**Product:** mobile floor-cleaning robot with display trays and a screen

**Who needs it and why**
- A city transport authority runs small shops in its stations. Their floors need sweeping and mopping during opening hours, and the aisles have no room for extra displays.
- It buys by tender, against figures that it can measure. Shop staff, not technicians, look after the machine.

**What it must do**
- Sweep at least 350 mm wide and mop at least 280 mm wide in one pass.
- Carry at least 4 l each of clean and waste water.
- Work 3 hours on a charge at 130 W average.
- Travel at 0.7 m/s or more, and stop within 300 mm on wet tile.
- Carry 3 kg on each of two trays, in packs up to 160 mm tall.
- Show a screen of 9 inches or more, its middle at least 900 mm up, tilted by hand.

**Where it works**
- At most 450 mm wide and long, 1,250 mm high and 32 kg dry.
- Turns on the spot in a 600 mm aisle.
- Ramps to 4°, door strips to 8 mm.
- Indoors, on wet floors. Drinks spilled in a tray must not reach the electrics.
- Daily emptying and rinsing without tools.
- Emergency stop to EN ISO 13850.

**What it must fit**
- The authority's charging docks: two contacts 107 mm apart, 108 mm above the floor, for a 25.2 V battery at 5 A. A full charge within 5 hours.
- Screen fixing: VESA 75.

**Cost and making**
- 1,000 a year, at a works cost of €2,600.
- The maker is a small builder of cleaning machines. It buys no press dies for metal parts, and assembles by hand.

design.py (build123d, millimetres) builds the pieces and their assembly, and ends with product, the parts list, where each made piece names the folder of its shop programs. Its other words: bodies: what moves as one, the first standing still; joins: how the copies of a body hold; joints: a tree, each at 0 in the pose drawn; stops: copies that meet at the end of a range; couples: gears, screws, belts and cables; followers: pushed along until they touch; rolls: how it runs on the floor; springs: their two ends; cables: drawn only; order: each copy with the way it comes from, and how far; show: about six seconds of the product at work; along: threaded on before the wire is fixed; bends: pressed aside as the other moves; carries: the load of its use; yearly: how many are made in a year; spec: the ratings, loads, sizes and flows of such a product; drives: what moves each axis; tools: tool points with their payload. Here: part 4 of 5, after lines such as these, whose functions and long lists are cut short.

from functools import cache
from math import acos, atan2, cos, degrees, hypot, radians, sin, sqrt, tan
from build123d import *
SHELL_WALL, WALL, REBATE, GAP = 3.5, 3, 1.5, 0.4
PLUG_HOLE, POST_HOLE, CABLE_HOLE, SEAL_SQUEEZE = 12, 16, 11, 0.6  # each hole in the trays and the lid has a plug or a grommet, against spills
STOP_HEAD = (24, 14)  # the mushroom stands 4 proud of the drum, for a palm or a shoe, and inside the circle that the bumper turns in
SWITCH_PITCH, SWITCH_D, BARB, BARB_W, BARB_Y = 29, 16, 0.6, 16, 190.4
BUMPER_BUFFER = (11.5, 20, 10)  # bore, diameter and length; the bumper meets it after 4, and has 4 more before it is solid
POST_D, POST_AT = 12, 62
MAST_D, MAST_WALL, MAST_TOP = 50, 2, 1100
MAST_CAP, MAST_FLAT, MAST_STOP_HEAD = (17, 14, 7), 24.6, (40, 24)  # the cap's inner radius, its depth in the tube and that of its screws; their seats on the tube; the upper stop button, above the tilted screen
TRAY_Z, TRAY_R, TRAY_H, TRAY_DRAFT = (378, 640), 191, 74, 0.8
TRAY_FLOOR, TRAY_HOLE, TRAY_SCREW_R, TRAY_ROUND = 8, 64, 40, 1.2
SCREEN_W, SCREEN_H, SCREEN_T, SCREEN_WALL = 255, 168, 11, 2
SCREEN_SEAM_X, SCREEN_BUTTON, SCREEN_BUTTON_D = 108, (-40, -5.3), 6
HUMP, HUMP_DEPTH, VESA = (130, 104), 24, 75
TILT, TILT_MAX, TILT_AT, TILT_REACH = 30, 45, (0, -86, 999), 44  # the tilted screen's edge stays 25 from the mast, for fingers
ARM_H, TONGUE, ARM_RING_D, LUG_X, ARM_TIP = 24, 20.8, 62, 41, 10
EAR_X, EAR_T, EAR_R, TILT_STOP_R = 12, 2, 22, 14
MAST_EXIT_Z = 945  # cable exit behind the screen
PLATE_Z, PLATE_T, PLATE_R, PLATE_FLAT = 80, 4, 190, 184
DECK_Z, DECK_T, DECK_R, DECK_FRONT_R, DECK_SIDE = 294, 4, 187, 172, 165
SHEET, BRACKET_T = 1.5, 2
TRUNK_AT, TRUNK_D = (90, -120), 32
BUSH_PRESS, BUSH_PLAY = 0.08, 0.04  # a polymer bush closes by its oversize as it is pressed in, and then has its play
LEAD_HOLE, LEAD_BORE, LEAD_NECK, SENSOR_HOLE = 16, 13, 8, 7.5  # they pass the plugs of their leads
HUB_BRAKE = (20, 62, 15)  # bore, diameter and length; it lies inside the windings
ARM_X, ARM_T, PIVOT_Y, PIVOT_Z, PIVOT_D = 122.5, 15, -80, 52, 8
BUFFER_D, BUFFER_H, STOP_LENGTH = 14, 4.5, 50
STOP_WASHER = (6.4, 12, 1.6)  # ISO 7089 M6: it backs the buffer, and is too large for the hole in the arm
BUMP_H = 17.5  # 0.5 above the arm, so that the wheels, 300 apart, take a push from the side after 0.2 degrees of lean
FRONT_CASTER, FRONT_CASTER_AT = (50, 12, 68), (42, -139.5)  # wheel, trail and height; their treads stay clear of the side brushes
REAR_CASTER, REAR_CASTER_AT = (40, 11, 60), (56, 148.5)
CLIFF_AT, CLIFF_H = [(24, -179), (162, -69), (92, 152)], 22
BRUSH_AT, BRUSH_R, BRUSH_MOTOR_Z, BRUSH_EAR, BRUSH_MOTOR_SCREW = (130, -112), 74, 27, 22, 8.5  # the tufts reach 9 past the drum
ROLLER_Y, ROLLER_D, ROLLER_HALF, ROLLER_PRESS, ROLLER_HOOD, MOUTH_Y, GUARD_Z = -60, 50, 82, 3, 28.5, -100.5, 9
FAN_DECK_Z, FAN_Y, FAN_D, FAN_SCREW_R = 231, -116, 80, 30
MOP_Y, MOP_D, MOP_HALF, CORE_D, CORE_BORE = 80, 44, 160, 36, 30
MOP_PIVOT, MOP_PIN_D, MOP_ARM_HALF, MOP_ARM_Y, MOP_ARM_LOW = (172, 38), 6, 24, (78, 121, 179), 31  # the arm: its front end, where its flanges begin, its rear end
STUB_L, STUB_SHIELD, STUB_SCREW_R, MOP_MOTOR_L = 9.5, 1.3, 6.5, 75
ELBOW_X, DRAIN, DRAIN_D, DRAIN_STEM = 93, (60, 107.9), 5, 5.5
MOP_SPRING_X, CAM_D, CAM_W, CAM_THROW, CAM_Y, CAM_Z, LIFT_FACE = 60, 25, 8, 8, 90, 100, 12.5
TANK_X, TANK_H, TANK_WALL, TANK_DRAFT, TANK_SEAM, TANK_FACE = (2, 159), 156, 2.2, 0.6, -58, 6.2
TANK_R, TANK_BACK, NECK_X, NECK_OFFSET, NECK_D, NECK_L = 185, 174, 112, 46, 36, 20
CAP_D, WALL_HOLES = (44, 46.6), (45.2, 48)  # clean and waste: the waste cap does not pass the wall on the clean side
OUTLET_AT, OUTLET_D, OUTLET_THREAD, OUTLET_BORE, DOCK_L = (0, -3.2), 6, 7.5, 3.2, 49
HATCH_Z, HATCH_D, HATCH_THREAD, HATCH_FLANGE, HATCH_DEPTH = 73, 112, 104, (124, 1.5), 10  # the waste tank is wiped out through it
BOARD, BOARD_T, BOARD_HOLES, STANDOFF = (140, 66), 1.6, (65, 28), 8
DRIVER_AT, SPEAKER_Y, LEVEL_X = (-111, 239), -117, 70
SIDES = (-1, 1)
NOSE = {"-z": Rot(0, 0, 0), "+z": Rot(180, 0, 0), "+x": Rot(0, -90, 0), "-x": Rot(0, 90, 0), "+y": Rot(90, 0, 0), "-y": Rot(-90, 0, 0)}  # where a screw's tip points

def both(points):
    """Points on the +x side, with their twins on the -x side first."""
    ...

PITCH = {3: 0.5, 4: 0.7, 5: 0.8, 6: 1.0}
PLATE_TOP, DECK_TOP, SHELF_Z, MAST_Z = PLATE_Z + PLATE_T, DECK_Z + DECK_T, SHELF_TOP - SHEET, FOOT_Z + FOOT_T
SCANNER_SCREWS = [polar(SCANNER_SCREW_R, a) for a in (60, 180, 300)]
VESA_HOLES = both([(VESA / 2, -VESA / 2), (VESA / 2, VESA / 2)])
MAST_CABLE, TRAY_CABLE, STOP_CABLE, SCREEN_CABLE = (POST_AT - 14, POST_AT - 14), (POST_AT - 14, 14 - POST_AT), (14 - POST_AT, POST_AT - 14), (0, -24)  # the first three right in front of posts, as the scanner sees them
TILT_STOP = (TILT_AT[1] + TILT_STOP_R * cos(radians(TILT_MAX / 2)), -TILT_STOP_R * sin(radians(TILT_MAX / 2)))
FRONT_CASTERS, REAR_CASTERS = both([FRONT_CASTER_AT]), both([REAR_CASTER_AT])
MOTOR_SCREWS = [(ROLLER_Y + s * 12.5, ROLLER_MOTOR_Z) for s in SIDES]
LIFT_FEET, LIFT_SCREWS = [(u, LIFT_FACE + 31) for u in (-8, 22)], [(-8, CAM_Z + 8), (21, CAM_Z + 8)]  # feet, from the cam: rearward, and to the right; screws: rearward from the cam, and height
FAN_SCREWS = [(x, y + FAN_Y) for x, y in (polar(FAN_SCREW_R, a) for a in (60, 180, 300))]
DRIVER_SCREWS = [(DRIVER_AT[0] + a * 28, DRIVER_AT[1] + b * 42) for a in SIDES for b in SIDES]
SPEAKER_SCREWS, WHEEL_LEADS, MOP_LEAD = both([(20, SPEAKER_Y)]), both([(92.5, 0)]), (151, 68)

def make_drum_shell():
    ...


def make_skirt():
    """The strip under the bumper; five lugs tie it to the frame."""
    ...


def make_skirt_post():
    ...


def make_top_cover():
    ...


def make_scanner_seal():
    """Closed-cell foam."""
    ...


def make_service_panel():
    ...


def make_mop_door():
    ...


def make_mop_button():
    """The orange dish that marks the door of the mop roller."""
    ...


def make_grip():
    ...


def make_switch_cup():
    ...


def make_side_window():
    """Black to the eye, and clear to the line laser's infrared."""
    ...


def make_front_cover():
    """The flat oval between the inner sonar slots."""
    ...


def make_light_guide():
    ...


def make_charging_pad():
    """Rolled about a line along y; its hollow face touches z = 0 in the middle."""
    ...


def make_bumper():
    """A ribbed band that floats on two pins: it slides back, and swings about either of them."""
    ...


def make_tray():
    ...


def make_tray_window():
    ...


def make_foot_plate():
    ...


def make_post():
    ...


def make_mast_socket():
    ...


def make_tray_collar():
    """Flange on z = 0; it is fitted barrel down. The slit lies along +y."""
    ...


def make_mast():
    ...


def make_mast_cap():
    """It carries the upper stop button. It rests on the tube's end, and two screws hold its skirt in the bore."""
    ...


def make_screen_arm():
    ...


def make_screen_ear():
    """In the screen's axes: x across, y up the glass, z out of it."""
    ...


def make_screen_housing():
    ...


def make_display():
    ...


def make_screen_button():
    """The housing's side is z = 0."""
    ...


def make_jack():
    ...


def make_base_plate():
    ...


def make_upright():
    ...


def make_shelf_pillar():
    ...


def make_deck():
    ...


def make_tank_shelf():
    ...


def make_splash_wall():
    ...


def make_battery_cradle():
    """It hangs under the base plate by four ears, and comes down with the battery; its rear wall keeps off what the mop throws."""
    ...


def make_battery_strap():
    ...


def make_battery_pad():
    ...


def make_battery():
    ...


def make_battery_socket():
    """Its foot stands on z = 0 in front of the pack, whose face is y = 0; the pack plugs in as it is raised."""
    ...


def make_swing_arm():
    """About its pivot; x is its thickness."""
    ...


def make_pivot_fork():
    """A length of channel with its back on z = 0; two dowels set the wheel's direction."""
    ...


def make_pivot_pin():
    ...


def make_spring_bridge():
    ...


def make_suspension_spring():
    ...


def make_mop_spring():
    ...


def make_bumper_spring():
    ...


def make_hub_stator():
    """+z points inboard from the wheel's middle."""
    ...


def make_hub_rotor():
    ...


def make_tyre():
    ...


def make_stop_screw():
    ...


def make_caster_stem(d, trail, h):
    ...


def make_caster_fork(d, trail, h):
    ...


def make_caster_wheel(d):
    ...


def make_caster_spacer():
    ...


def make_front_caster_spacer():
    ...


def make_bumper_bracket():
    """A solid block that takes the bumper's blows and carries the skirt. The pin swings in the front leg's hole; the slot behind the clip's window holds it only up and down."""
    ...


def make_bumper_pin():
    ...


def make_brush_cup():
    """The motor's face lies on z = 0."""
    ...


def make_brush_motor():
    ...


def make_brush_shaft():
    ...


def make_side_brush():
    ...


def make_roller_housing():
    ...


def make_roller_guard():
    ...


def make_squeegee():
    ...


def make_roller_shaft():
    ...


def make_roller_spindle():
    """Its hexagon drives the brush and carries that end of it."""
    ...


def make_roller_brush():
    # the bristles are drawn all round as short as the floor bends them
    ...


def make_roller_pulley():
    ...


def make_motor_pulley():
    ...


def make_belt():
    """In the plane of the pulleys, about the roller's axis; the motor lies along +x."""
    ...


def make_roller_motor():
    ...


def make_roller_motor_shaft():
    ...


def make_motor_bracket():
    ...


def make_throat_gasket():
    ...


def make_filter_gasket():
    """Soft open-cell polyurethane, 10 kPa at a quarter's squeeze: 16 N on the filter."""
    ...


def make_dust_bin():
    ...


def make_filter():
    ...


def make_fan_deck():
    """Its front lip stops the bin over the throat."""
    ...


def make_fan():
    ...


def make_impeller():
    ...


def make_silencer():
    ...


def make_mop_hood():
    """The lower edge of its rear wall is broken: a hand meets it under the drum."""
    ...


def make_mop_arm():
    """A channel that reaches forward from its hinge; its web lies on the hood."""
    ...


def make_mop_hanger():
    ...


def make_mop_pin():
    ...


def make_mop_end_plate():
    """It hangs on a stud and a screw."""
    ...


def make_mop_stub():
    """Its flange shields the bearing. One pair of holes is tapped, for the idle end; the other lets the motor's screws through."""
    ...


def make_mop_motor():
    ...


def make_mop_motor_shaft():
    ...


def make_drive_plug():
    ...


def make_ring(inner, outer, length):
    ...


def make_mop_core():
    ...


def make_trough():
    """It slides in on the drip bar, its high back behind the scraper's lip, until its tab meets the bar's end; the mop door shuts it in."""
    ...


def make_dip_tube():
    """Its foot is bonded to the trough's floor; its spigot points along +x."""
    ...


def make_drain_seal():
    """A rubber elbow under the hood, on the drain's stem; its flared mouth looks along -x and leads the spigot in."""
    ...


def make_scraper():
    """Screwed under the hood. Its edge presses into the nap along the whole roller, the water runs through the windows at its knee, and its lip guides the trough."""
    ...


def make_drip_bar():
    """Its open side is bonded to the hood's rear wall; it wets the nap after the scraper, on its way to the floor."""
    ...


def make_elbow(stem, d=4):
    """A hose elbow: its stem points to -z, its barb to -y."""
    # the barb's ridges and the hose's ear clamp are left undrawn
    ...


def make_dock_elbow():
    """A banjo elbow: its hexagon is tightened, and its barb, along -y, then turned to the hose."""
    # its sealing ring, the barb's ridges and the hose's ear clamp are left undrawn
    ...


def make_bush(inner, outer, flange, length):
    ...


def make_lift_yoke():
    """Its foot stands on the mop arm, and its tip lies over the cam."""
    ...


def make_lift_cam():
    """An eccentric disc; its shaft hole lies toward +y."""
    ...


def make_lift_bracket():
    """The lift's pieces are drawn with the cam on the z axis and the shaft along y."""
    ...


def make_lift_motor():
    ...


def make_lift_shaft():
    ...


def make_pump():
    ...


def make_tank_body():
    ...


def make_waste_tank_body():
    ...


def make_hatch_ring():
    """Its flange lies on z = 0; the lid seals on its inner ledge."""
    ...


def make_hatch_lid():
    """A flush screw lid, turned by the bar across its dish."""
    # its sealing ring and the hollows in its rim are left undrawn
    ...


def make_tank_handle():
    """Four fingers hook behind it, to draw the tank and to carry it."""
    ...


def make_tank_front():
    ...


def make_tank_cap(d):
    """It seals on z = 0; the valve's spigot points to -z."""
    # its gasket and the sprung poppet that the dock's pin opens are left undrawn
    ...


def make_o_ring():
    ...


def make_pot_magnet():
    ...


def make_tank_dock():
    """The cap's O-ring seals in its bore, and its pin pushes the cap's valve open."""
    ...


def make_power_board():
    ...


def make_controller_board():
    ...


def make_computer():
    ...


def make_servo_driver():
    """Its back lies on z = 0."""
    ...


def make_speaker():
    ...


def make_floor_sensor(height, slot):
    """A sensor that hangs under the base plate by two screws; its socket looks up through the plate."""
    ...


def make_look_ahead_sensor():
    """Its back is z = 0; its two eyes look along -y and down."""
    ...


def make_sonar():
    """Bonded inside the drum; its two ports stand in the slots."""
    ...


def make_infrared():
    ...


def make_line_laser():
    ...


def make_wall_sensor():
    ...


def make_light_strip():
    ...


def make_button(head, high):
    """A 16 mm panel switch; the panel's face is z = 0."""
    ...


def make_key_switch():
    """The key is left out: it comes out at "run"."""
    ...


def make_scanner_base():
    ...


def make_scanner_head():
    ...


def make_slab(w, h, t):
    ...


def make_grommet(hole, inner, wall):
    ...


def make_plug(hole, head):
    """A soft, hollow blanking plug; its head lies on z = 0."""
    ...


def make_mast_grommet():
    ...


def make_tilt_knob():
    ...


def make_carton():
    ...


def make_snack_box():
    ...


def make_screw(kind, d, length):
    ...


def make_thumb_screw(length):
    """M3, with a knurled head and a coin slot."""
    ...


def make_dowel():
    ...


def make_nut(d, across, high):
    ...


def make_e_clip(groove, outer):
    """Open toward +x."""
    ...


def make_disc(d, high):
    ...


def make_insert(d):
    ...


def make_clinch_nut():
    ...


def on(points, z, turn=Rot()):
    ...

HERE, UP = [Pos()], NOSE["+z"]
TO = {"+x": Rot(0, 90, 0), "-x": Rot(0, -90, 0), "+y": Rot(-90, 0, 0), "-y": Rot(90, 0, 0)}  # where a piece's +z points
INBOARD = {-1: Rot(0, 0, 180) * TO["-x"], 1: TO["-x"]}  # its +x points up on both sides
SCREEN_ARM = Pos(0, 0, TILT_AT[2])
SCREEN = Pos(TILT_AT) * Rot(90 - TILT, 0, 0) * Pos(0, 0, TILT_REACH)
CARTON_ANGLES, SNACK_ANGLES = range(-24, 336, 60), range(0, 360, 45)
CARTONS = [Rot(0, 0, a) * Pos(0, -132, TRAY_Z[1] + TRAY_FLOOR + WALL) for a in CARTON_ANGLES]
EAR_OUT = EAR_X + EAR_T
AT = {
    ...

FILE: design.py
    "Mast grommet": [Pos(0, -MAST_D / 2, MAST_EXIT_Z) * TO["-y"]],
    "Screen arm": [SCREEN_ARM],
    "Arm pinch screw": [SCREEN_ARM * Pos(LUG_X, TONGUE / 2, 0) * NOSE["-y"]],
    "Arm key screw, thread lock": [SCREEN_ARM * Pos(0, ARM_RING_D / 2, 0) * NOSE["-y"]],
    "Tilt stop screw": [SCREEN_ARM * Pos(TONGUE / 2, *TILT_STOP) * NOSE["-x"]],
    "Screen housing": [SCREEN], "Display": [SCREEN],
    "Media player": [SCREEN * Pos(0, 14, SCREEN_WALL - HUMP_DEPTH)],
    "Screen socket": [SCREEN * Pos(*SCREEN_CABLE, -HUMP_DEPTH) * UP], "Screen socket nut": [SCREEN * Pos(*SCREEN_CABLE, SCREEN_WALL - HUMP_DEPTH)],
    "Screen button": [SCREEN * Pos(-SCREEN_W / 2, *SCREEN_BUTTON) * TO["-x"]],
    "Screen insert": [SCREEN * at for at in on(VESA_HOLES, -HUMP_DEPTH, UP)],
    "Screen ear": [SCREEN * Rot(0, 0, a) for a in (180, 0)],
    "Ear screw": [SCREEN * at for at in on(VESA_HOLES, -HUMP_DEPTH - EAR_T, UP)],
    "Friction washer": [Pos(TILT_AT) * Pos(s * EAR_X, 0, 0) * INBOARD[s] for s in SIDES],
    "Tilt bolt": [Pos(TILT_AT) * Pos(-EAR_OUT, 0, 0) * NOSE["+x"]],
    "Wave washer": [Pos(TILT_AT) * Pos(EAR_OUT, 0, 0) * TO["+x"]],
    "Tilt knob": [Pos(TILT_AT) * Pos(EAR_OUT + 0.6, 0, 0) * TO["+x"]],
    "Pale carton": CARTONS[0::2], "Blue carton": CARTONS[1::2],
    "Snack box": [Rot(0, 0, a) * Pos(0, -140, TRAY_Z[0] + TRAY_FLOOR + WALL) for a in SNACK_ANGLES],
}


if __name__ == "__main__":
    assembly = Compound(children=[
        *[at * make_base_plate() for at in AT["Base plate"]],  # Base plate
        *[at * make_upright() for at in AT["Upright"]],  # Upright
        *[at * make_screw("ISO7380", 5, 12) for at in AT["Upright screw, thread lock"]],  # Upright screw, thread lock
        *[at * make_deck() for at in AT["Deck"]],  # Deck
        *[at * make_grommet(TRUNK_D, TRUNK_D - 4, DECK_T) for at in AT["Trunk grommet"]],  # Trunk grommet
        *[at * make_grommet(LEAD_HOLE, LEAD_BORE, PLATE_T) for at in AT["Lead grommet"]],  # Lead grommet
        *[at * make_dowel() for at in AT["Dowel"]],  # Dowel
        *[at * make_shelf_pillar() for at in AT["Shelf pillar"]],  # Shelf pillar
        *[at * make_screw("ISO7380", 4, 10) for at in AT["Pillar screw, thread lock"]],  # Pillar screw, thread lock
        *[at * make_tank_shelf() for at in AT["Tank shelf"]],  # Tank shelf
        *[at * make_disc(4, 10) for at in AT["Shelf stud"]],  # Shelf stud
        *[at * make_splash_wall() for at in AT["Splash wall"]],  # Splash wall
        *[at * make_screw("ISO7380", 3, 5) for at in AT["Splash wall screw"]],  # Splash wall screw
        *[at * make_screw("ISO7380", 3, 8) for at in AT["Wall top screw"]],  # Wall top screw
        *[at * make_clinch_nut() for at in AT["Wall clinch nut"]],  # Wall clinch nut
        *[at * make_battery_cradle() for at in AT["Battery cradle"]],  # Battery cradle
        *[at * make_screw("ISO7380", 4, 6) for at in AT["Cradle screw"]],  # Cradle screw
        *[at * make_battery() for at in AT["Battery"]],  # Battery
        *[at * make_battery_socket() for at in AT["Battery socket"]],  # Battery socket
        *[at * make_screw("ISO7380", 3, 8) for at in AT["Battery socket screw"]],  # Battery socket screw
        *[at * make_battery_pad() for at in AT["Battery pad"]],  # Battery pad
        *[at * make_battery_strap() for at in AT["Battery strap"]],  # Battery strap
        *[at * make_screw("ISO7380", 3, 6) for at in AT["Strap screw"]],  # Strap screw
        *[at * make_pivot_fork() for at in AT["Pivot fork"]],  # Pivot fork
        *[at * make_screw("ISO7380", 5, 10) for at in AT["Fork screw, thread lock"]],  # Fork screw, thread lock
        *[at * make_swing_arm() for at in AT["Swing arm"]],  # Swing arm
        *[at * make_bush(PIVOT_D + BUSH_PLAY + BUSH_PRESS, PIVOT_D + 2 + BUSH_PRESS, 15, 7) for at in AT["Pivot bush"]],  # Pivot bush
        *[at * make_pivot_pin() for at in AT["Pivot pin"]],  # Pivot pin
        *[at * make_e_clip(6, 12) for at in AT["Pivot clip"]],  # Pivot clip
        *[at * make_hub_stator() for at in AT["Hub motor stator"]],  # Hub motor stator
        *[at * make_ring(*HUB_BRAKE) for at in AT["Hub motor brake"]],  # Hub motor brake
        *[at * make_hub_rotor() for at in AT["Hub motor rotor"]],  # Hub motor rotor
        *[at * make_tyre() for at in AT["Tyre"]],  # Tyre
        *[at * make_nut(12, 18, 6) for at in AT["Axle nut, thread lock"]],  # Axle nut, thread lock
        *[at * make_screw("ISO4026", 6, 10) for at in AT["Axle set screw, thread lock"]],  # Axle set screw, thread lock
        *[at * make_screw("ISO4762", 6, 6) for at in AT["Spring seat screw, thread lock"]],  # Spring seat screw, thread lock
        *[at * make_suspension_spring() for at in AT["Suspension spring"]],  # Suspension spring
        *[at * make_spring_bridge() for at in AT["Spring bridge"]],  # Spring bridge
        *[at * make_screw("ISO7380", 4, 8) for at in AT["Bridge screw, thread lock"]],  # Bridge screw, thread lock
        *[at * make_nut(6, 10, 3) for at in AT["Spring seat nut"]],  # Spring seat nut
        *[at * make_nut(5, 8, 4.7) for at in AT["Stop nut"]],  # Stop nut
        *[at * make_stop_screw() for at in AT["Stop screw"]],  # Stop screw
        *[at * make_ring(*STOP_WASHER) for at in AT["Stop washer"]],  # Stop washer
        *[at * make_ring(5.5, BUFFER_D, BUFFER_H) for at in AT["Buffer"]],  # Buffer
        *[at * make_ring(5.5, BUFFER_D, BUMP_H) for at in AT["Bump rubber"]],  # Bump rubber
        *[at * make_caster_stem(*FRONT_CASTER) for at in AT["Front caster stem"]],  # Front caster stem
        *[at * make_caster_fork(*FRONT_CASTER) for at in AT["Front caster fork"]],  # Front caster fork
        *[at * make_caster_wheel(FRONT_CASTER[0]) for at in AT["Front caster wheel"]],  # Front caster wheel
        *[at * make_front_caster_spacer() for at in AT["Front caster spacer"]],  # Front caster spacer
        *[at * make_caster_stem(*REAR_CASTER) for at in AT["Caster stem"]],  # Caster stem
        *[at * make_caster_fork(*REAR_CASTER) for at in AT["Caster fork"]],  # Caster fork
        *[at * make_caster_wheel(REAR_CASTER[0]) for at in AT["Caster wheel"]],  # Caster wheel
        *[at * make_caster_spacer() for at in AT["Caster spacer"]],  # Caster spacer
        *[at * make_nut(8, 13, 9.2) for at in AT["Caster nut"]],  # Caster nut
        *[at * make_bumper() for at in AT["Bumper"]],  # Bumper
        *[at * make_bumper_pin() for at in AT["Bumper pin"]],  # Bumper pin
        *[at * make_bumper_spring() for at in AT["Bumper spring"]],  # Bumper spring
        *[at * make_e_clip(5, 11) for at in AT["Bumper clip"]],  # Bumper clip
        *[at * make_bumper_bracket() for at in AT["Bumper bracket"]],  # Bumper bracket
        *[at * make_screw("ISO7380", 5, 12) for at in AT["Bumper bracket screw, thread lock"]],  # Bumper bracket screw, thread lock
        *[at * make_ring(*BUMPER_BUFFER) for at in AT["Bumper buffer"]],  # Bumper buffer
        *[at * make_skirt() for at in AT["Skirt"]],  # Skirt
        *[at * make_skirt_post() for at in AT["Skirt post"]],  # Skirt post
        *[at * make_screw("ISO7380", 5, 12) for at in AT["Skirt screw"]],  # Skirt screw
        *[at * make_floor_sensor(33, 10) for at in AT["Bumper switch"]],  # Bumper switch
        *[at * make_floor_sensor(CLIFF_H, 0) for at in AT["Cliff sensor"]],  # Cliff sensor
        *[at * make_look_ahead_sensor() for at in AT["Look-ahead sensor"]],  # Look-ahead sensor
        *[at * make_screw("ISO7380", 3, 8) for at in AT["Sensor screw"]],  # Sensor screw
        *[at * make_brush_cup() for at in AT["Brush cup"]],  # Brush cup
        *[at * make_brush_motor() for at in AT["Brush gearmotor"]],  # Brush gearmotor
        *[at * make_brush_shaft() for at in AT["Brush shaft"]],  # Brush shaft
        *[at * make_side_brush() for at in AT["Side brush"]],  # Side brush
        *[at * make_screw("ISO7380", 3, 8) for at in AT["Brush screw, thread lock"]],  # Brush screw, thread lock
        *[at * make_screw("ISO7380", 3, 6) for at in AT["Brush motor screw"]],  # Brush motor screw
        *[at * make_screw("ISO7380", 3, 6) for at in AT["Brush cup screw"]],  # Brush cup screw
        *[at * make_roller_housing() for at in AT["Roller housing"]],  # Roller housing
        *[at * make_screw("TAPPING", 2.9, 13) for at in AT["Housing screw"]],  # Housing screw
        *[at * make_roller_guard() for at in AT["Roller guard"]],  # Roller guard
        *[at * make_thumb_screw(8) for at in AT["Guard screw"]],  # Guard screw
        *[at * make_insert(3) for at in AT["Guard insert"]],  # Guard insert
        *[at * make_squeegee() for at in AT["Squeegee"]],  # Squeegee
        *[at * make_roller_shaft() for at in AT["Roller shaft"]],  # Roller shaft
        *[at * make_roller_spindle() for at in AT["Roller spindle"]],  # Roller spindle
        *[at * make_roller_brush() for at in AT["Roller brush"]],  # Roller brush
        *[at * make_screw("ISO4026", 4, 6) for at in AT["Roller set screw"]],  # Roller set screw
        *[at * make_ring(8, 12.5, 7) for at in AT["Roller bearing inner ring"]],  # Roller bearing inner ring
        *[at * make_ring(12.6, 22, 7) for at in AT["Roller bearing outer ring"]],  # Roller bearing outer ring
        *[at * make_roller_pulley() for at in AT["Roller pulley"]],  # Roller pulley
        *[at * make_screw("ISO4026", 3, 5) for at in AT["Pulley set screw, thread lock"]],  # Pulley set screw, thread lock
        *[at * make_belt() for at in AT["Roller belt"]],  # Roller belt
        *[at * make_roller_motor() for at in AT["Roller motor"]],  # Roller motor
        *[at * make_roller_motor_shaft() for at in AT["Roller motor shaft"]],  # Roller motor shaft
        *[at * make_motor_pulley() for at in AT["Motor pulley"]],  # Motor pulley
        *[at * make_motor_bracket() for at in AT["Motor bracket"]],  # Motor bracket
        *[at * make_screw("ISO7380", 3, 6) for at in AT["Roller motor screw, thread lock"]],  # Roller motor screw, thread lock
        *[at * make_screw("ISO7380", 3, 6) for at in AT["Motor bracket screw, thread lock"]],  # Motor bracket screw, thread lock
        *[at * make_throat_gasket() for at in AT["Throat gasket"]],  # Throat gasket
        *[at * make_dust_bin() for at in AT["Dust bin"]],  # Dust bin
        *[at * make_filter() for at in AT["Filter"]],  # Filter
        *[at * make_filter_gasket() for at in AT["Filter gasket"]],  # Filter gasket
        *[at * make_fan_deck() for at in AT["Fan deck"]],  # Fan deck
        *[at * make_fan() for at in AT["Fan"]],  # Fan
        *[at * make_impeller() for at in AT["Impeller"]],  # Impeller
        *[at * make_silencer() for at in AT["Silencer"]],  # Silencer
        *[at * make_screw("ISO7380", 3, 6) for at in AT["Fan screw"]],  # Fan screw
        *[at * make_screw("ISO7380", 3, 5) for at in AT["Fan deck screw"]],  # Fan deck screw
        *[at * make_mop_hood() for at in AT["Mop hood"]],  # Mop hood
        *[at * make_mop_arm() for at in AT["Mop arm"]],  # Mop arm
        *[at * make_screw("ISO7380", 3, 6) for at in AT["Mop arm screw, thread lock"]],  # Mop arm screw, thread lock
        *[at * make_clinch_nut() for at in AT["Arm clinch nut"]],  # Arm clinch nut
        *[at * make_bush(MOP_PIN_D + BUSH_PLAY + BUSH_PRESS, MOP_PIN_D + 2 + BUSH_PRESS, 12, 4) for at in AT["Mop bush"]],  # Mop bush
        *[at * make_mop_pin() for at in AT["Mop pin"]],  # Mop pin
        *[at * make_e_clip(5, 11) for at in AT["Mop pin clip"]],  # Mop pin clip
        *[at * make_mop_hanger() for at in AT["Mop hanger"]],  # Mop hanger
        *[at * make_screw("ISO7380", 4, 6) for at in AT["Hanger screw, thread lock"]],  # Hanger screw, thread lock
        *[at * make_mop_end_plate() for at in AT["Mop end plate"]],  # Mop end plate
        *[at * make_screw("ISO7380", 3, 5) for at in AT["End plate screw"]],  # End plate screw
        *[at * make_nut(3, 5.5, 2.4) for at in AT["End plate nut"]],  # End plate nut
        *[at * make_thumb_screw(6) for at in AT["Thumb screw"]],  # Thumb screw
        *[at * make_disc(3, 6) for at in AT["End plate stud"]],  # End plate stud
        *[at * make_clinch_nut() for at in AT["Hood clinch nut"]],  # Hood clinch nut
        *[at * make_mop_stub() for at in AT["Mop stub"]],  # Mop stub
        *[at * make_screw("ISO7380", 3, 8) for at in AT["Idle stub screw, thread lock"]],  # Idle stub screw, thread lock
        *[at * make_screw("ISO7380", 3, 16) for at in AT["Mop motor screw, thread lock"]],  # Mop motor screw, thread lock
        *[at * make_ring(20, 23.8, 7) for at in AT["Mop bearing inner ring"]],  # Mop bearing inner ring
        *[at * make_ring(23.9, 32, 7) for at in AT["Mop bearing outer ring"]],  # Mop bearing outer ring
        *[at * make_mop_motor() for at in AT["Mop gearmotor"]],  # Mop gearmotor
        *[at * make_mop_motor_shaft() for at in AT["Mop motor shaft"]],  # Mop motor shaft
        *[at * make_bush(3, 5.5, 7, 6) for at in AT["Lead bush"]],  # Lead bush
        *[at * make_plug(5, 7) for at in AT["Stub plug"]],  # Stub plug
        *[at * make_drive_plug() for at in AT["Drive plug"]],  # Drive plug
        *[at * make_mop_core() for at in AT["Mop core"]],  # Mop core
        *[at * make_ring(CORE_D, MOP_D, 2 * MOP_HALF) for at in AT["Mop sleeve"]],  # Mop sleeve
        *[at * make_trough() for at in AT["Trough"]],  # Trough
        *[at * make_scraper() for at in AT["Scraper"]],  # Scraper
        *[at * make_screw("ISO7380", 3, 5) for at in AT["Scraper screw, thread lock"]],  # Scraper screw, thread lock
        *[at * make_drip_bar() for at in AT["Drip bar"]],  # Drip bar
        *[at * make_elbow(3) for at in AT["Feed elbow"]],  # Feed elbow
        *[at * make_elbow(DRAIN_STEM, DRAIN_D) for at in AT["Drain elbow"]],  # Drain elbow
        *[at * make_drain_seal() for at in AT["Drain seal"]],  # Drain seal
        *[at * make_dip_tube() for at in AT["Dip tube"]],  # Dip tube
        *[at * make_mop_spring() for at in AT["Mop spring"]],  # Mop spring
        *[at * make_lift_yoke() for at in AT["Lift yoke"]],  # Lift yoke
        *[at * make_screw("ISO7380", 3, 6) for at in AT["Yoke screw, thread lock"]],  # Yoke screw, thread lock
        *[at * make_lift_bracket() for at in AT["Lift bracket"]],  # Lift bracket
        *[at * make_lift_motor() for at in AT["Lift gearmotor"]],  # Lift gearmotor
        *[at * make_lift_shaft() for at in AT["Lift shaft"]],  # Lift shaft
        *[at * make_lift_cam() for at in AT["Lift cam"]],  # Lift cam
        *[at * make_screw("ISO4026", 4, 16) for at in AT["Cam set screw, thread lock"]],  # Cam set screw, thread lock
        *[at * make_screw("ISO7380", 3, 6) for at in AT["Lift motor screw, thread lock"]],  # Lift motor screw, thread lock
        *[at * make_screw("ISO7380", 3, 6) for at in AT["Lift bracket screw, thread lock"]],  # Lift bracket screw, thread lock
        *[at * make_pump() for at in AT["Pump"]],  # Pump
        *[at * make_screw("ISO7380", 3, 8) for at in AT["Pump screw"]],  # Pump screw
        *[at * make_tank_body() for at in AT["Tank body"]],  # Tank body
        *[at * make_waste_tank_body() for at in AT["Waste tank body"]],  # Waste tank body
        *[at * make_hatch_ring() for at in AT["Hatch ring"]],  # Hatch ring
        *[at * make_hatch_lid() for at in AT["Hatch lid"]],  # Hatch lid
        *[at * make_tank_handle() for at in AT["Tank handle"]],  # Tank handle
        *[at * make_tank_front() for at in AT["Tank front"]],  # Tank front
        *[at * make_tank_cap(CAP_D[0]) for at in AT["Clean tank cap"]],  # Clean tank cap
        *[at * make_tank_cap(CAP_D[1]) for at in AT["Waste tank cap"]],  # Waste tank cap
        *[at * make_o_ring() for at in AT["Cap O-ring"]],  # Cap O-ring
        *[at * make_pot_magnet() for at in AT["Tank magnet"]],  # Tank magnet
        *[at * make_screw("WOOD", 3, 12) for at in AT["Tank magnet screw"]],  # Tank magnet screw
        *[at * make_dock_elbow() for at in AT["Dock elbow"]],  # Dock elbow
        *[at * make_tank_dock() for at in AT["Tank dock"]],  # Tank dock
        *[at * make_screw("ISO7380", 3, 6) for at in AT["Dock screw"]],  # Dock screw
        *[at * make_slab(10, 140, 2) for at in AT["Tank sensor"]],  # Tank sensor
        *[at * make_servo_driver() for at in AT["Servo driver"]],  # Servo driver
        *[at * make_speaker() for at in AT["Speaker"]],  # Speaker
        *[at * make_screw("ISO7380", 3, 6) for at in AT["Driver screw"]],  # Driver screw
        *[at * make_controller_board() for at in AT["Controller board"]],  # Controller board
        *[at * make_power_board() for at in AT["Power board"]],  # Power board
        *[at * make_computer() for at in AT["Navigation computer"]],  # Navigation computer
        *[at * make_ring(3, 4.2, STANDOFF) for at in AT["Standoff"]],  # Standoff
        *[at * make_screw("ISO7380", 3, 6) for at in AT["Board screw"]],  # Board screw
        *[at * make_slab(60, 14, 1) for at in AT["Antenna"]],  # Antenna
        *[at * make_drum_shell() for at in AT["Drum shell"]],  # Drum shell
        *[at * make_screw("ISO7380", 4, 8) for at in AT["Shell screw"]],  # Shell screw
        *[at * make_top_cover() for at in AT["Top cover"]],  # Top cover
        *[at * make_screw("ISO7380", 4, 8) for at in AT["Cover screw"]],  # Cover screw
        *[at * make_plug(PLUG_HOLE, PLUG_HOLE + 3) for at in AT["Sealing plug"]],  # Sealing plug
        *[at * make_grommet(POST_HOLE, POST_D - SEAL_SQUEEZE, WALL) for at in AT["Post grommet"]],  # Post grommet
        *[at * make_grommet(CABLE_HOLE, 4, WALL) for at in AT["Lid grommet"]],  # Lid grommet
        *[at * make_grommet(CABLE_HOLE, 2.5, WALL) for at in AT["Sensor lead grommet"]],  # Sensor lead grommet
        *[at * make_scanner_seal() for at in AT["Scanner seal"]],  # Scanner seal
        *[at * make_service_panel() for at in AT["Service panel"]],  # Service panel
        *[at * make_disc(10, 3) for at in AT["Panel magnet"]],  # Panel magnet
        *[at * make_mop_door() for at in AT["Mop door"]],  # Mop door
        *[at * make_mop_button() for at in AT["Mop button"]],  # Mop button
        *[at * make_disc(10, 3) for at in AT["Door magnet"]],  # Door magnet
        *[at * make_grip() for at in AT["Grip"]],  # Grip
        *[at * make_side_window() for at in AT["Side window"]],  # Side window
        *[at * make_front_cover() for at in AT["Front cover"]],  # Front cover
        *[at * make_line_laser() for at in AT["Line laser"]],  # Line laser
        *[at * make_wall_sensor() for at in AT["Wall sensor"]],  # Wall sensor
        *[at * make_light_guide() for at in AT["Light guide"]],  # Light guide
        *[at * make_light_strip() for at in AT["Light strip"]],  # Light strip
        *[at * make_charging_pad() for at in AT["Charging pad"]],  # Charging pad
        *[at * make_sonar() for at in AT["Ultrasonic sensor"]],  # Ultrasonic sensor
        *[at * make_infrared() for at in AT["Infrared sensor"]],  # Infrared sensor
        *[at * make_switch_cup() for at in AT["Switch cup"]],  # Switch cup
        *[at * make_button(*STOP_HEAD) for at in AT["Stop button"]],  # Stop button
        *[at * make_button(18, 7) for at in AT["Main switch"]],  # Main switch
        *[at * make_key_switch() for at in AT["Reset button"]],  # Reset button
        *[at * make_nut(SWITCH_D, 19, 3) for at in AT["Switch nut"]],  # Switch nut
        *[at * make_scanner_base() for at in AT["Laser scanner base"]],  # Laser scanner base
        *[at * make_scanner_head() for at in AT["Laser scanner head"]],  # Laser scanner head
        *[at * make_screw("ISO7380", 3, 10) for at in AT["Scanner screw"]],  # Scanner screw
        *[at * make_post() for at in AT["Post"]],  # Post
        *[at * make_screw("ISO7380", 6, 16) for at in AT["Post screw, thread lock"]],  # Post screw, thread lock
        *[at * make_foot_plate() for at in AT["Foot plate"]],  # Foot plate
        *[at * make_mast_socket() for at in AT["Mast socket"]],  # Mast socket
        *[at * make_screw("ISO7380", 6, 12) for at in AT["Socket screw, thread lock"]],  # Socket screw, thread lock
        *[at * make_mast() for at in AT["Mast"]],  # Mast
        *[at * make_screw("ISO10642", 5, 60) for at in AT["Mast cross screw, thread lock"]],  # Mast cross screw, thread lock
        *[at * make_screw("ISO4026", 6, 6) for at in AT["Mast set screw, thread lock"]],  # Mast set screw, thread lock
        *[at * make_mast_cap() for at in AT["Mast cap"]],  # Mast cap
        *[at * make_screw("ISO7380", 4, 8) for at in AT["Mast cap screw, thread lock"]],  # Mast cap screw, thread lock
        *[at * make_button(*MAST_STOP_HEAD) for at in AT["Mast stop button"]],  # Mast stop button
        *[at * make_mast_grommet() for at in AT["Mast grommet"]],  # Mast grommet
        *[at * make_tray() for at in AT["Tray"]],  # Tray
        *[at * make_screw("ISO7380", 5, 12) for at in AT["Tray screw"]],  # Tray screw
        *[at * make_tray_window() for at in AT["Tray window"]],  # Tray window
        *[at * make_tray_window() for at in AT["Amber tray window"]],  # Amber tray window
        *[at * make_tray_collar() for at in AT["Tray collar"]],  # Tray collar
        *[at * make_screw("ISO4762", 5, 20) for at in AT["Collar pinch screw"]],  # Collar pinch screw
        *[at * make_screw("ISO4026", 5, 16) for at in AT["Collar key screw, thread lock"]],  # Collar key screw, thread lock
        *[at * make_screen_arm() for at in AT["Screen arm"]],  # Screen arm
        *[at * make_screw("ISO4762", 5, 20) for at in AT["Arm pinch screw"]],  # Arm pinch screw
        *[at * make_screw("ISO4026", 5, 8) for at in AT["Arm key screw, thread lock"]],  # Arm key screw, thread lock
        *[at * make_screw("ISO4762", 4, 10) for at in AT["Tilt stop screw"]],  # Tilt stop screw
        *[at * make_screen_housing() for at in AT["Screen housing"]],  # Screen housing
        *[at * make_display() for at in AT["Display"]],  # Display
        *[at * make_slab(60, 60, 8) for at in AT["Media player"]],  # Media player
        *[at * make_jack() for at in AT["Screen socket"]],  # Screen socket
        *[at * make_nut(8, 11, 2.5) for at in AT["Screen socket nut"]],  # Screen socket nut
        *[at * make_screen_button() for at in AT["Screen button"]],  # Screen button
        *[at * make_insert(4) for at in AT["Screen insert"]],  # Screen insert
        *[at * make_screen_ear() for at in AT["Screen ear"]],  # Screen ear
        *[at * make_screw("ISO7380", 4, 8) for at in AT["Ear screw"]],  # Ear screw
        *[at * make_ring(6.4, 12, 1.6) for at in AT["Friction washer"]],  # Friction washer
        *[at * make_screw("ISO4762", 6, 40) for at in AT["Tilt bolt"]],  # Tilt bolt
        *[at * make_ring(6.4, 12, 0.5) for at in AT["Wave washer"]],  # Wave washer
        *[at * make_tilt_knob() for at in AT["Tilt knob"]],  # Tilt knob
        *[at * make_carton() for at in AT["Pale carton"]],  # Pale carton
        *[at * make_carton() for at in AT["Blue carton"]],  # Blue carton
        *[at * make_snack_box() for at in AT["Snack box"]],  # Snack box
    ])


# ---------------------------------------------------------------- the product
def made(folder, material, finish, **more):
    return {"folder": folder, "material": material, "finish": finish, **more}


def bought(name, **more):
    return {"bought": name, **more}


def thread(male, d, a, b, pitch=None):
    return {"male": male, "d": d, "pitch": pitch or {**PITCH, 8: 1.25}[d], "from": a, "to": b}


def tapped_at(d, points, z0, z1):
    return [thread(False, d, (x, y, z0), (x, y, z1)) for x, y in points]


def each(*pieces):
    """The names of all copies of these pieces."""
    return [f"{piece}-{k + 1}" for piece in pieces for k in range(len(AT[piece]))]


def nth(numbers, *pieces):
    return [f"{piece}-{k}" for piece in pieces for k in ([numbers] if isinstance(numbers, int) else numbers)]


HUB_MOTOR = "hub servo motor 4.5 inch, 24 V 100 W, 2.5 N m rated, 5 N m peak, with 24 V spring-applied brake 2 N m, bearings, Hall sensors, encoder and PU tyre, IP54"
CASTER, LARGE_CASTER = "ball-race swivel caster 40 with M8 stem, 25 kg", "ball-race swivel caster 50 with M8 stem, 35 kg"
BRUSH_MOTOR = "gear motor 25 mm, 24 V 4 W, 40:1, 150 rpm, 0.2 N m, with Hall encoder, suppressed"

ROLLER_DRIVE = "DC motor 545, 24 V 20 W, 2600 rpm, 0.07 N m, with Hall encoder, suppressed"
MOP_DRIVE = "sealed planetary gear motor 28 mm, 24 V 20 W, 19:1, 200 rpm, 0.8 N m, with Hall encoder, suppressed"
LIFT_DRIVE = "self-locking worm gear motor 24 V 3 W, 10 rpm, 0.6 N m, with encoder and two limit switches, suppressed"
SUCTION_FAN = "brushless suction fan motor 24 V 45 W with driver and speed encoder, on rubber feet"
MOP_BEARING = "stainless ball bearing S6804-2RS, 20 x 32 x 7, sealed on both sides"
INSPECTION_HATCH = "weld-in inspection hatch 100 with a flush screw lid and an EPDM seal"
SCANNER = "360 degree laser scanner 5 V 2 W with motor and encoder"
A2 = dict(material="stainless steel 304", finish="stainless steel")  # screws and nuts that stand in the mop's water
HARD_STAINLESS = dict(material="stainless steel 420", finish="stainless steel")  # hardened clinch nuts and studs, made for 304 sheet
SENSOR_THREADS = tapped_at(3, both([(7.5, 0)]), 0, -6)
ELBOW_THREAD, SWITCH_THREAD = [thread(True, OUTLET_D, (0, 0, -OUTLET_D), (0, 0, 0))], [thread(True, SWITCH_D, (0, 0, -26), (0, 0, 0), 1)]
CAP_THREAD = [thread(False, NECK_D, (0, 0, 14), (0, 0, 0), 3)]
STEM_THREAD = [thread(True, 8, (0, 0, PLATE_TOP + 11), (0, 0, PLATE_Z - 8))]

PIECES = {
    "Base plate": made("base_plate", "mild steel S235", "zinc steel"),
    "Upright": made("upright", "free-cutting steel 11SMnPb30", "zinc steel"),
    "Upright screw, thread lock": bought("ISO7380 M5x12"),
    "Deck": made("deck", "mild steel S235", "zinc steel"),
    "Trunk grommet": bought("open grommet 32 x 28", material="rubber EPDM", finish="black rubber", grams=3),
    "Lead grommet": bought("split open grommet 16 x 13", material="rubber EPDM", finish="black rubber", grams=1),
    "Dowel": bought("ISO2338 3x8"),
    "Shelf pillar": made("shelf_pillar", "aluminium 6061-T6", "aluminium"),
    "Pillar screw, thread lock": bought("ISO7380 M4x10"),
    "Tank shelf": made("tank_shelf", "galvanised steel DX51D", "zinc steel"),
    "Shelf stud": bought("STUD M4x10"),
    "Splash wall": made("splash_wall", "galvanised steel DX51D", "zinc steel"),
    "Splash wall screw": bought("ISO7380 M3x5"),
    "Wall top screw": bought("ISO7380 M3x8"),
    "Wall clinch nut": bought("CLINCH M3"),
    "Battery cradle": made("battery_cradle", "galvanised steel DX51D", "zinc steel"),
    "Cradle screw": bought("ISO7380 M4x6"),
    "Battery": bought("Li-ion battery pack 7S4P 21700, 25.2 V 20 Ah, 30 A, in a sealed case IP65, with fuse, BMS protection and thermistor", finish="#2458a8 plastic", grams=2600),
    "Battery socket": bought("keyed blind-mate battery connector 40 A, floating on its foot", finish="black plastic", grams=22),
    "Battery socket screw": bought("ISO7380 M3x8"),
    "Battery pad": made("battery_pad", "foam", "dark grey foam"),
    "Battery strap": made("battery_strap", "galvanised steel DX51D", "zinc steel"),
    "Strap screw": bought("ISO7380 M3x6"),
    "Pivot fork": made("pivot_fork", "aluminium 6061-T6", "aluminium"),
    "Fork screw, thread lock": bought("ISO7380 M5x10"),
    "Swing arm": made("swing_arm", "aluminium 6061-T6", "aluminium"),
    "Pivot bush": bought("flanged polymer bush 8 x 10 x 8", material="acetal (POM)", finish="dark grey plastic", grams=0.5),
    "Pivot pin": made("pivot_pin", "stainless steel 303", "stainless steel"),
    "Pivot clip": bought("DIN6799 6"),
    "Hub motor stator": bought(HUB_MOTOR, finish="steel", grams=820, threads=[thread(True, 12, (0, 0, 43), (0, 0, 34), 1.25)]),
    "Hub motor brake": bought(HUB_MOTOR, finish="blackened steel", grams=210),
    "Hub motor rotor": bought(HUB_MOTOR, finish="dark grey paint", grams=620),
    "Tyre": bought(HUB_MOTOR, material="TPU", finish="black rubber", grams=105),
    "Axle nut, thread lock": bought("ISO4035 M12x1.25"),
    "Axle set screw, thread lock": bought("ISO4026 M6x10"),
    "Spring seat screw, thread lock": bought("ISO4762 M6x6", **A2),
    "Suspension spring": made("suspension_spring", "spring steel", "steel"),
    "Spring bridge": made("spring_bridge", "steel DC01", "zinc steel"),
    "Bridge screw, thread lock": bought("ISO7380 M4x8"),
    "Spring seat nut": bought("ISO4035 M6", **A2),
    "Stop nut": bought("ISO4032 M5"),
    "Stop screw": bought("shoulder screw ISO 7379 6 x 50 M5", material="alloy steel 42CrMo4", finish="blackened steel", grams=15, threads=[thread(True, 5, (0, 0, -STOP_LENGTH), (0, 0, -STOP_LENGTH - 9.5))]),
    "Stop washer": bought("ISO7089 M6"),
    "Buffer": bought("rubber buffer ring 5.5 x 14 x 4.5", material="rubber NR", finish="black rubber", grams=0.7),
    "Bump rubber": bought("hollow rubber spring 5.5 x 14 x 17.5, 55 Shore A", material="rubber NR", finish="black rubber", grams=2.5),
    "Front caster stem": bought(LARGE_CASTER, finish="zinc steel", grams=42, threads=STEM_THREAD),
    "Front caster fork": bought(LARGE_CASTER, finish="blackened steel", grams=66),
    "Front caster wheel": bought(LARGE_CASTER, finish="black rubber", grams=40),
    "Front caster spacer": made("front_caster_spacer", "aluminium 6061-T6", "aluminium"),
    "Caster stem": bought(CASTER, finish="zinc steel", grams=45, threads=STEM_THREAD),
    "Caster fork": bought(CASTER, finish="blackened steel", grams=60),
    "Caster wheel": bought(CASTER, finish="black rubber", grams=28),
    "Caster spacer": made("caster_spacer", "aluminium 6061-T6", "aluminium"),
    "Caster nut": bought("ISO7040 M8"),
    "Bumper": made("bumper", "PC", "#121416 plastic"),
    "Bumper pin": made("bumper_pin", "stainless steel 303", "stainless steel"),
    "Bumper spring": made("bumper_spring", "stainless steel 304", "stainless steel"),
    "Bumper clip": bought("DIN6799 5"),
    "Bumper bracket": made("bumper_bracket", "aluminium 6061-T6", "aluminium"),
    "Bumper bracket screw, thread lock": bought("ISO7380 M5x12"),
    "Bumper buffer": bought("rubber spring ring 11.5 x 20 x 10, 90 Shore A", material="rubber NBR", finish="black rubber", grams=2.7),
    "Skirt": made("skirt", "PC-ABS", "white plastic"),
    "Skirt post": made("skirt_post", "aluminium 6061-T6", "aluminium"),
    "Skirt screw": bought("ISO7380 M5x12"),
    "Bumper switch": bought("slotted optical bumper switch 5 V", finish="black plastic", grams=7, threads=SENSOR_THREADS),
    "Cliff sensor": bought("infrared cliff sensor 5 V", finish="black plastic", grams=9, threads=SENSOR_THREADS),
    "Look-ahead sensor": bought("self-adhesive time-of-flight floor sensor 5 V, 2 m, 100 Hz, bus", finish="black plastic", grams=3),
    "Sensor screw": bought("ISO7380 M3x8"),
    "Brush cup": made("brush_cup", "ABS", "black plastic"),
    "Brush gearmotor": bought(BRUSH_MOTOR, finish="steel", grams=92, threads=tapped_at(3, both([(BRUSH_MOTOR_SCREW, 0)]), 0, 5)),
    "Brush shaft": bought(BRUSH_MOTOR, finish="steel", grams=4, threads=tapped_at(3, [(0, 0)], -13, -5)),
    "Side brush": bought("three-tuft side brush 148, 5 mm hexagon drive", material="PA6", finish="black plastic", grams=7),
    "Brush screw, thread lock": bought("ISO7380 M3x8"),
    "Brush motor screw": bought("ISO7380 M3x6"),
    "Brush cup screw": bought("ISO7380 M3x6"),
    "Roller housing": made("roller_housing", "ABS", "black plastic"),
    "Housing screw": bought("TAPPING 2.9x13"),
    "Roller guard": made("roller_guard", "ABS", "black plastic"),
    "Guard screw": bought("captive knurled thumb screw M3 x 8", material="stainless steel 303", finish="stainless steel", grams=2.7, threads=[thread(True, 3, (0, 0, 0), (0, 0, -8))]),
    "Guard insert": bought("INSERT M3x6"),
    "Squeegee": made("squeegee", "rubber EPDM", "black rubber"),
    "Roller shaft": made("roller_shaft", "stainless steel 303", "stainless steel"),
    "Roller spindle": made("roller_spindle", "stainless steel 303", "stainless steel"),
    "Roller brush": bought("spiral roller brush 50 x 156, bore 10, with a 10 hexagon drive socket and a brass set-screw insert", material="PA6", finish="#c87820 plastic", grams=85, threads=[thread(False, 4, (-12, 0, 0), (-5, 0, 0))]),
    "Roller set screw": bought("ISO4026 M4x6"),
    "Roller bearing inner ring": bought("BEARING 608"),
    "Roller bearing outer ring": bought("BEARING 608"),
    "Roller pulley": bought("GT2 toothed pulley, 30 teeth, bore 8", material="aluminium 6061-T6", finish="aluminium", grams=9, threads=[thread(False, 3, (-9, 0, 7.5), (-4, 0, 7.5))]),
    "Pulley set screw, thread lock": bought("ISO4026 M3x5"),
    "Roller belt": bought("GT2 toothed belt 208 x 6", material="rubber CR", finish="black rubber", grams=2),
    "Roller motor": bought(ROLLER_DRIVE, finish="steel", grams=170, threads=tapped_at(3, [(0, y - ROLLER_Y) for y, _ in MOTOR_SCREWS], 0, -5)),
    "Roller motor shaft": bought(ROLLER_DRIVE, finish="steel", grams=2),
    "Motor pulley": bought("GT2 toothed pulley, 12 teeth, knurled press bore 3.17", material="brass C360", finish="brass", grams=3),
    "Motor bracket": made("motor_bracket", "steel DC01", "zinc steel"),
    "Roller motor screw, thread lock": bought("ISO7380 M3x6"),
    "Motor bracket screw, thread lock": bought("ISO7380 M3x6"),
    "Throat gasket": made("throat_gasket", "foam", "dark grey foam"),
    "Dust bin": made("dust_bin", "ABS", "#8a9096 plastic"),
    "Filter": bought("pleated filter cassette 120 x 90", material="PP", finish="#e8e8e0 plastic", grams=40),
    "Filter gasket": made("filter_gasket", "foam", "dark grey foam"),
    "Fan deck": made("fan_deck", "galvanised steel DX51D", "zinc steel"),
    "Fan": bought(SUCTION_FAN, finish="black plastic", grams=230, threads=tapped_at(3, [(x, y - FAN_Y) for x, y in FAN_SCREWS], 0, 6)),
    "Impeller": bought(SUCTION_FAN, finish="aluminium", grams=30),
    "Silencer": bought("open-cell foam exhaust silencer", material="foam", finish="dark grey foam", grams=2),
    "Fan screw": bought("ISO7380 M3x6"),
    "Fan deck screw": bought("ISO7380 M3x5"),
    "Mop hood": made("mop_hood", "stainless steel 304", "stainless steel"),
    "Mop arm": made("mop_arm", "stainless steel 304", "stainless steel"),
    "Mop arm screw, thread lock": bought("ISO7380 M3x6", **A2),
    "Arm clinch nut": bought("CLINCH M3", **HARD_STAINLESS),
    "Mop bush": bought("flanged polymer bush 6 x 8 x 5", material="acetal (POM)", finish="dark grey plastic", grams=0.3),
    "Mop pin": made("mop_pin", "stainless steel 303", "stainless steel"),
    "Mop pin clip": bought("DIN6799 5"),
    "Mop hanger": made("mop_hanger", "stainless steel 304", "stainless steel"),
    "Hanger screw, thread lock": bought("ISO7380 M4x6"),
    "Mop end plate": made("mop_end_plate", "stainless steel 304", "stainless steel"),
    "End plate screw": bought("ISO7380 M3x5", **A2),
    "End plate nut": bought("ISO4032 M3", **A2),
    "Thumb screw": bought("captive knurled thumb screw M3 x 6", material="stainless steel 303", finish="stainless steel", grams=2.6, threads=[thread(True, 3, (0, 0, 0), (0, 0, -6))]),
    "End plate stud": bought("STUD M3x6", **HARD_STAINLESS),
    "Hood clinch nut": bought("CLINCH M3", **HARD_STAINLESS),
    "Mop stub": made("mop_stub", "stainless steel 303", "stainless steel"),
    "Idle stub screw, thread lock": bought("ISO7380 M3x8", **A2),
    "Mop motor screw, thread lock": bought("ISO7380 M3x16", **A2),
    "Mop bearing inner ring": bought(MOP_BEARING, material="stainless steel 420", finish="stainless steel", grams=6),
    "Mop bearing outer ring": bought(MOP_BEARING, material="stainless steel 420", finish="stainless steel", grams=12),
    "Mop gearmotor": bought(MOP_DRIVE, finish="steel", grams=215, threads=tapped_at(3, [(0, s * STUB_SCREW_R) for s in SIDES], 0, 6)),
    "Mop motor shaft": bought(MOP_DRIVE, finish="steel", grams=11),
    "Lead bush": bought("push-in cable grommet 5 x 3", material="rubber EPDM", finish="black rubber", grams=0.1),
    "Stub plug": bought("push-in sealing plug 5", material="rubber EPDM", finish="black rubber", grams=0.1),
    "Drive plug": made("drive_plug", "ABS", "grey plastic"),
    "Mop core": made("mop_core", "ABS", "grey plastic"),
    "Mop sleeve": bought("microfibre roller sleeve 44 x 320", material="felt", finish="#9fb4c4 felt", grams=40),
    "Trough": made("trough", "ABS", "grey plastic"),
    "Scraper": made("scraper", "stainless steel 304", "stainless steel"),
    "Scraper screw, thread lock": bought("ISO7380 M3x5", **A2),
    "Drip bar": made("drip_bar", "ABS", "grey plastic"),
    "Feed elbow": bought("solder-in hose elbow 4", material="stainless steel 304", finish="stainless steel", grams=4),
    "Drain elbow": bought("solder-in hose elbow 5", material="stainless steel 304", finish="stainless steel", grams=4),
    "Drain seal": bought("rubber elbow connector for 5 tube", material="rubber EPDM", finish="black rubber", grams=0.8),
    "Dip tube": bought("angled dip tube 5 with a strainer foot", material="stainless steel 304", finish="stainless steel", grams=2.5),
    "Mop spring": made("mop_spring", "stainless steel 304", "stainless steel"),
    "Lift yoke": made("lift_yoke", "stainless steel 304", "stainless steel"),
    "Yoke screw, thread lock": bought("ISO7380 M3x6"),
    "Lift bracket": made("lift_bracket", "steel DC01", "zinc steel"),
    "Lift gearmotor": bought(LIFT_DRIVE, finish="steel", grams=135, threads=[thread(False, 3, (x, LIFT_FACE + BRACKET_T, z), (x, LIFT_FACE + BRACKET_T + 6, z)) for x, z in LIFT_SCREWS]),
    "Lift shaft": bought(LIFT_DRIVE, finish="steel", grams=7),
    "Lift cam": made("lift_cam", "brass C360", "brass"),
    "Cam set screw, thread lock": bought("ISO4026 M4x16"),
    "Lift motor screw, thread lock": bought("ISO7380 M3x6"),
    "Lift bracket screw, thread lock": bought("ISO7380 M3x6"),
    "Pump": bought("diaphragm water pump 24 V 4 W, 0.5 l/min, with a 0.2 bar anti-siphon valve, on a rubber saddle, suppressed", finish="light grey plastic", grams=75),
    "Pump screw": bought("ISO7380 M3x8"),
    "Tank body": made("tank_body", "PP", "#c9d6dc plastic"),
    "Waste tank body": made("waste_tank_body", "PP", "#c9d6dc plastic"),
    "Hatch ring": bought(INSPECTION_HATCH, material="PP", finish="dark grey plastic", grams=20, threads=[thread(False, HATCH_THREAD, (0, 0, 0), (0, 0, -HATCH_DEPTH), 3)]),
    "Hatch lid": bought(INSPECTION_HATCH, material="PP", finish="dark grey plastic", grams=28, threads=[thread(True, HATCH_THREAD, (0, 0, 0), (0, 0, -HATCH_DEPTH), 3)]),
    "Tank handle": made("tank_handle", "PP", "#c9d6dc plastic"),
    "Tank front": made("tank_front", "PP", "#c9d6dc plastic", threads=[thread(True, NECK_D, (NECK_X, -NECK_OFFSET, -TANK_FACE - NECK_L), (NECK_X, -NECK_OFFSET, -TANK_FACE - 4), 3)]),
    "Clean tank cap": bought("self-sealing tank valve cap 36 x 3 with seal, pick-up hose, strainer and air inlet valve", material="PP", finish="#2a6fc0 plastic", grams=22, threads=CAP_THREAD),
    "Waste tank cap": bought("self-sealing tank valve cap 36 x 3 with seal, float vent and 0.05 bar relief valve", material="PP", finish="dark grey plastic", grams=20, threads=CAP_THREAD),
    "Cap O-ring": bought("ORING 9.5x2", material="rubber EPDM"),
    "Tank magnet": bought("countersunk pot magnet 16 x 4.5, 40 N on 1.5 sheet", finish="nickel", grams=6),
    "Tank magnet screw": bought("WOOD 3x12"),
    "Dock elbow": bought("swivel hose elbow M6, barb 4, with sealing ring", material="stainless steel 316", finish="stainless steel", grams=7, threads=ELBOW_THREAD),
    "Tank dock": made("tank_dock", "PP", "black plastic"),
    "Dock screw": bought("ISO7380 M3x6"),
    "Tank sensor": bought("capacitive tank level and presence sensor 5 V, two outputs", finish="black plastic", grams=6),
    "Servo driver": bought("dual hub servo driver 24 V, 2 x 15 A peak, CAN, with two brake outputs and a 24 V brake release input", finish="black paint", grams=290, threads=tapped_at(3, [(x - DRIVER_AT[0], z - DRIVER_AT[1]) for x, z in DRIVER_SCREWS], 0, 6)),
    "Speaker": bought("sealed active speaker 5 V 3 W", finish="black plastic", grams=35, threads=tapped_at(3, [(x, 0) for x, _ in SPEAKER_SCREWS], 0, 6)),
    "Driver screw": bought("ISO7380 M3x6"),
    "Controller board": made("controller_board", "FR4", "green"),
    "Power board": made("power_board", "FR4", "green"),
    "Navigation computer": bought("navigation computer 12 V 10 W with inertial sensor, Wi-Fi and 4G", finish="dark grey paint", grams=120),
    "Standoff": bought("STANDOFF M3x8"),
    "Board screw": bought("ISO7380 M3x6"),
    "Antenna": bought("self-adhesive antenna", finish="black plastic", grams=2),
    "Drum shell": made("drum_shell", "PC-ABS", "white plastic"),
    "Shell screw": bought("ISO7380 M4x8"),
    "Top cover": made("top_cover", "ABS", "white plastic"),
    "Cover screw": bought("ISO7380 M4x8"),
    "Sealing plug": bought("push-in sealing plug 12", material="silicone", finish="white rubber", grams=0.8),
    "Post grommet": bought("sealing grommet 16 x 11.4", material="rubber EPDM", finish="black rubber", grams=1),
    "Lid grommet": bought("split sealing grommet 11 for a cable of 4", material="rubber EPDM", finish="black rubber", grams=0.7),
    "Sensor lead grommet": bought("split sealing grommet 11 for a cable of 2.5", material="rubber EPDM", finish="black rubber", grams=0.7),
    "Scanner seal": made("scanner_seal", "foam", "dark grey foam"),
    "Service panel": made("service_panel", "ABS", "#34363c plastic"),
    "Panel magnet": bought("MAGNET 10x3"),
    "Mop door": made("mop_door", "ABS", "white plastic"),
    "Mop button": made("mop_button", "ABS", "#e08a14 plastic"),
    "Door magnet": bought("MAGNET 10x3"),
    "Grip": made("grip", "ABS", "#e08a14 plastic"),
    "Side window": made("side_window", "PC", "#101216 plastic"),
    "Front cover": made("front_cover", "ABS", "white plastic"),
    "Line laser": bought("line laser wall sensor 5 V, USB", finish="black plastic", grams=30),
    "Wall sensor": bought("infrared wall sensor 5 V, pulse-width output", finish="black plastic", grams=6),
    "Light guide": made("light_guide", "PC", "#5560d8 plastic"),
    "Light strip": bought("self-adhesive blue LED strip 24 V 2 W", finish="#5560d8 plastic", grams=8),
    "Charging pad": made("charging_pad", "copper", "copper"),
    "Ultrasonic sensor": bought("ultrasonic range sensor 5 V, bus", finish="black plastic", grams=14),
    "Infrared sensor": bought("infrared obstacle sensor and dock receiver 5 V", finish="black plastic", grams=8),
    "Switch cup": made("switch_cup", "ABS", "#f0c814 plastic"),
    "Stop button": bought("emergency stop button 16 mm, mushroom head 24, twist release, 2 NC 3 A", finish="#d01818 plastic", grams=14, threads=SWITCH_THREAD),
    "Main switch": bought("latching main switch 16 mm, 30 V 5 A", finish="black plastic", grams=14, threads=SWITCH_THREAD),
    "Reset button": bought("key switch 16 mm, three positions: brake release, run, reset; 2 NO, 30 V 3 A", finish="black plastic", grams=14, threads=SWITCH_THREAD),
    "Switch nut": bought("panel nut M16 x 1", material="brass C360", finish="chrome", grams=3, threads=[thread(False, SWITCH_D, (0, 0, 0), (0, 0, 3), 1)]),
    "Laser scanner base": bought(SCANNER, finish="black plastic", grams=110, threads=tapped_at(3, SCANNER_SCREWS, 0, 6)),
    "Laser scanner head": bought(SCANNER, finish="black plastic", grams=75),
    "Scanner screw": bought("ISO7380 M3x10"),
    "Post": made("post", "free-cutting steel 11SMnPb30", "blackened steel"),
    "Post screw, thread lock": bought("ISO7380 M6x16"),
    "Foot plate": made("foot_plate", "mild steel S235", "black paint"),
    "Mast socket": made("mast_socket", "aluminium 6061-T6", "black paint"),
    "Socket screw, thread lock": bought("ISO7380 M6x12"),
    "Mast": made("mast", "aluminium 6063-T6", "#26282a paint"),
    "Mast cross screw, thread lock": bought("ISO10642 M5x60"),
    "Mast set screw, thread lock": bought("ISO4026 M6x6"),
    "Mast cap": made("mast_cap", "aluminium 6061-T6", "#f0c814 paint"),
    "Mast cap screw, thread lock": bought("ISO7380 M4x8"),
    "Mast stop button": bought("emergency stop button 16 mm, mushroom head 40, twist release, 2 NC 3 A", finish="#d01818 plastic", grams=20, threads=SWITCH_THREAD),
    "Mast grommet": bought("split push-in cable grommet 12 x 6", material="rubber EPDM", finish="black rubber", grams=1),
    "Tray": made("tray", "ABS", "white plastic"),
    "Tray screw": bought("ISO7380 M5x12"),
    "Tray window": made("tray_window", "PC", "#1a1a1e plastic"),
    "Amber tray window": made("tray_window", "PC", "#a84a12 plastic"),
    "Tray collar": made("tray_collar", "aluminium 6061-T6", "black paint"),
    "Collar pinch screw": bought("ISO4762 M5x20"),
    "Collar key screw, thread lock": bought("ISO4026 M5x16"),
    "Screen arm": made("screen_arm", "aluminium 6061-T6", "black paint"),
    "Arm pinch screw": bought("ISO4762 M5x20"),
    "Arm key screw, thread lock": bought("ISO4026 M5x8"),
    "Tilt stop screw": bought("ISO4762 M4x10"),
    "Screen housing": made("screen_housing", "ABS", "#22262a plastic"),
    "Display": bought("10.1 inch LCD with cover glass, 12 V 6 W", finish="#e9f6e6 plastic", grams=430),
    "Media player": bought("media player module 12 V 3 W with Wi-Fi", finish="green plastic", grams=40),
    "Screen socket": bought("JACK 5.5x2.1"),
    "Screen socket nut": bought("panel nut M8 x 1", material="brass C360", finish="chrome", grams=1, threads=[thread(False, 8, (0, 0, 0), (0, 0, 2.5), 1)]),
    "Screen button": bought("push-in stand-by button 6 mm, 12 V 50 mA", finish="black plastic", grams=1),
    "Screen insert": bought("INSERT M4x6"),
    "Screen ear": made("screen_ear", "steel DC01", "black paint"),
    "Ear screw": bought("ISO7380 M4x8"),
    "Friction washer": bought("NYLON M6"),
    "Tilt bolt": bought("ISO4762 M6x40"),
    "Wave washer": bought("DIN137 M6"),
    "Tilt knob": bought("star knob 26 with a self-locking M6 insert", finish="#3a6cc8 plastic", grams=9, threads=tapped_at(6, [(0, 0)], 0, 14)),
    "Pale carton": bought("carton of baking mix", finish="#dcdfe2 paint", grams=400, prop=True),
    "Blue carton": bought("carton of baking mix", finish="#18203c paint", grams=400, prop=True),
    "Snack box": bought("box of noodles", finish="#c8932c paint", grams=300, prop=True),
}

# The robot's right is -x; copy 1 of a pair is the right one.
HANDS = {1: "right", 2: "left"}
CASTERS = {f"{end} {hand} caster": (k, piece, places[k - 1], size) for end, piece, places, size in (("front", "Front caster", FRONT_CASTERS, FRONT_CASTER), ("rear", "Caster", REAR_CASTERS, REAR_CASTER)) for k, hand in HANDS.items()}
TANK_NAMES = {1: "clean tank", 2: "waste tank"}
TANK_CAPS = {1: "Clean tank cap-1", 2: "Waste tank cap-1"}
TANK_BODIES = {1: each("Tank body"), 2: each("Waste tank body", "Hatch ring", "Hatch lid")}
BODIES = {"frame": ["Base plate-1"]}
for k, hand in HANDS.items():
    BODIES[f"{hand} arm"] = nth(k, "Swing arm", "Hub motor stator", "Hub motor brake", "Axle nut, thread lock", "Axle set screw, thread lock", "Spring seat screw, thread lock") + nth((2 * k - 1, 2 * k), "Pivot bush")
    BODIES[f"{hand} wheel"] = nth(k, "Hub motor rotor", "Tyre")
    BODIES[f"{hand} brush"] = nth(k, "Brush shaft", "Side brush", "Brush screw, thread lock")
    BODIES[TANK_NAMES[k]] = TANK_BODIES[k] + nth(k, "Tank handle", "Tank front", "Cap O-ring", "Tank magnet", "Tank magnet screw") + [TANK_CAPS[k]]
for caster, (k, piece, _, _) in CASTERS.items():
    BODIES[caster], BODIES[f"{caster} wheel"] = nth(k, f"{piece} fork"), nth(k, f"{piece} wheel")
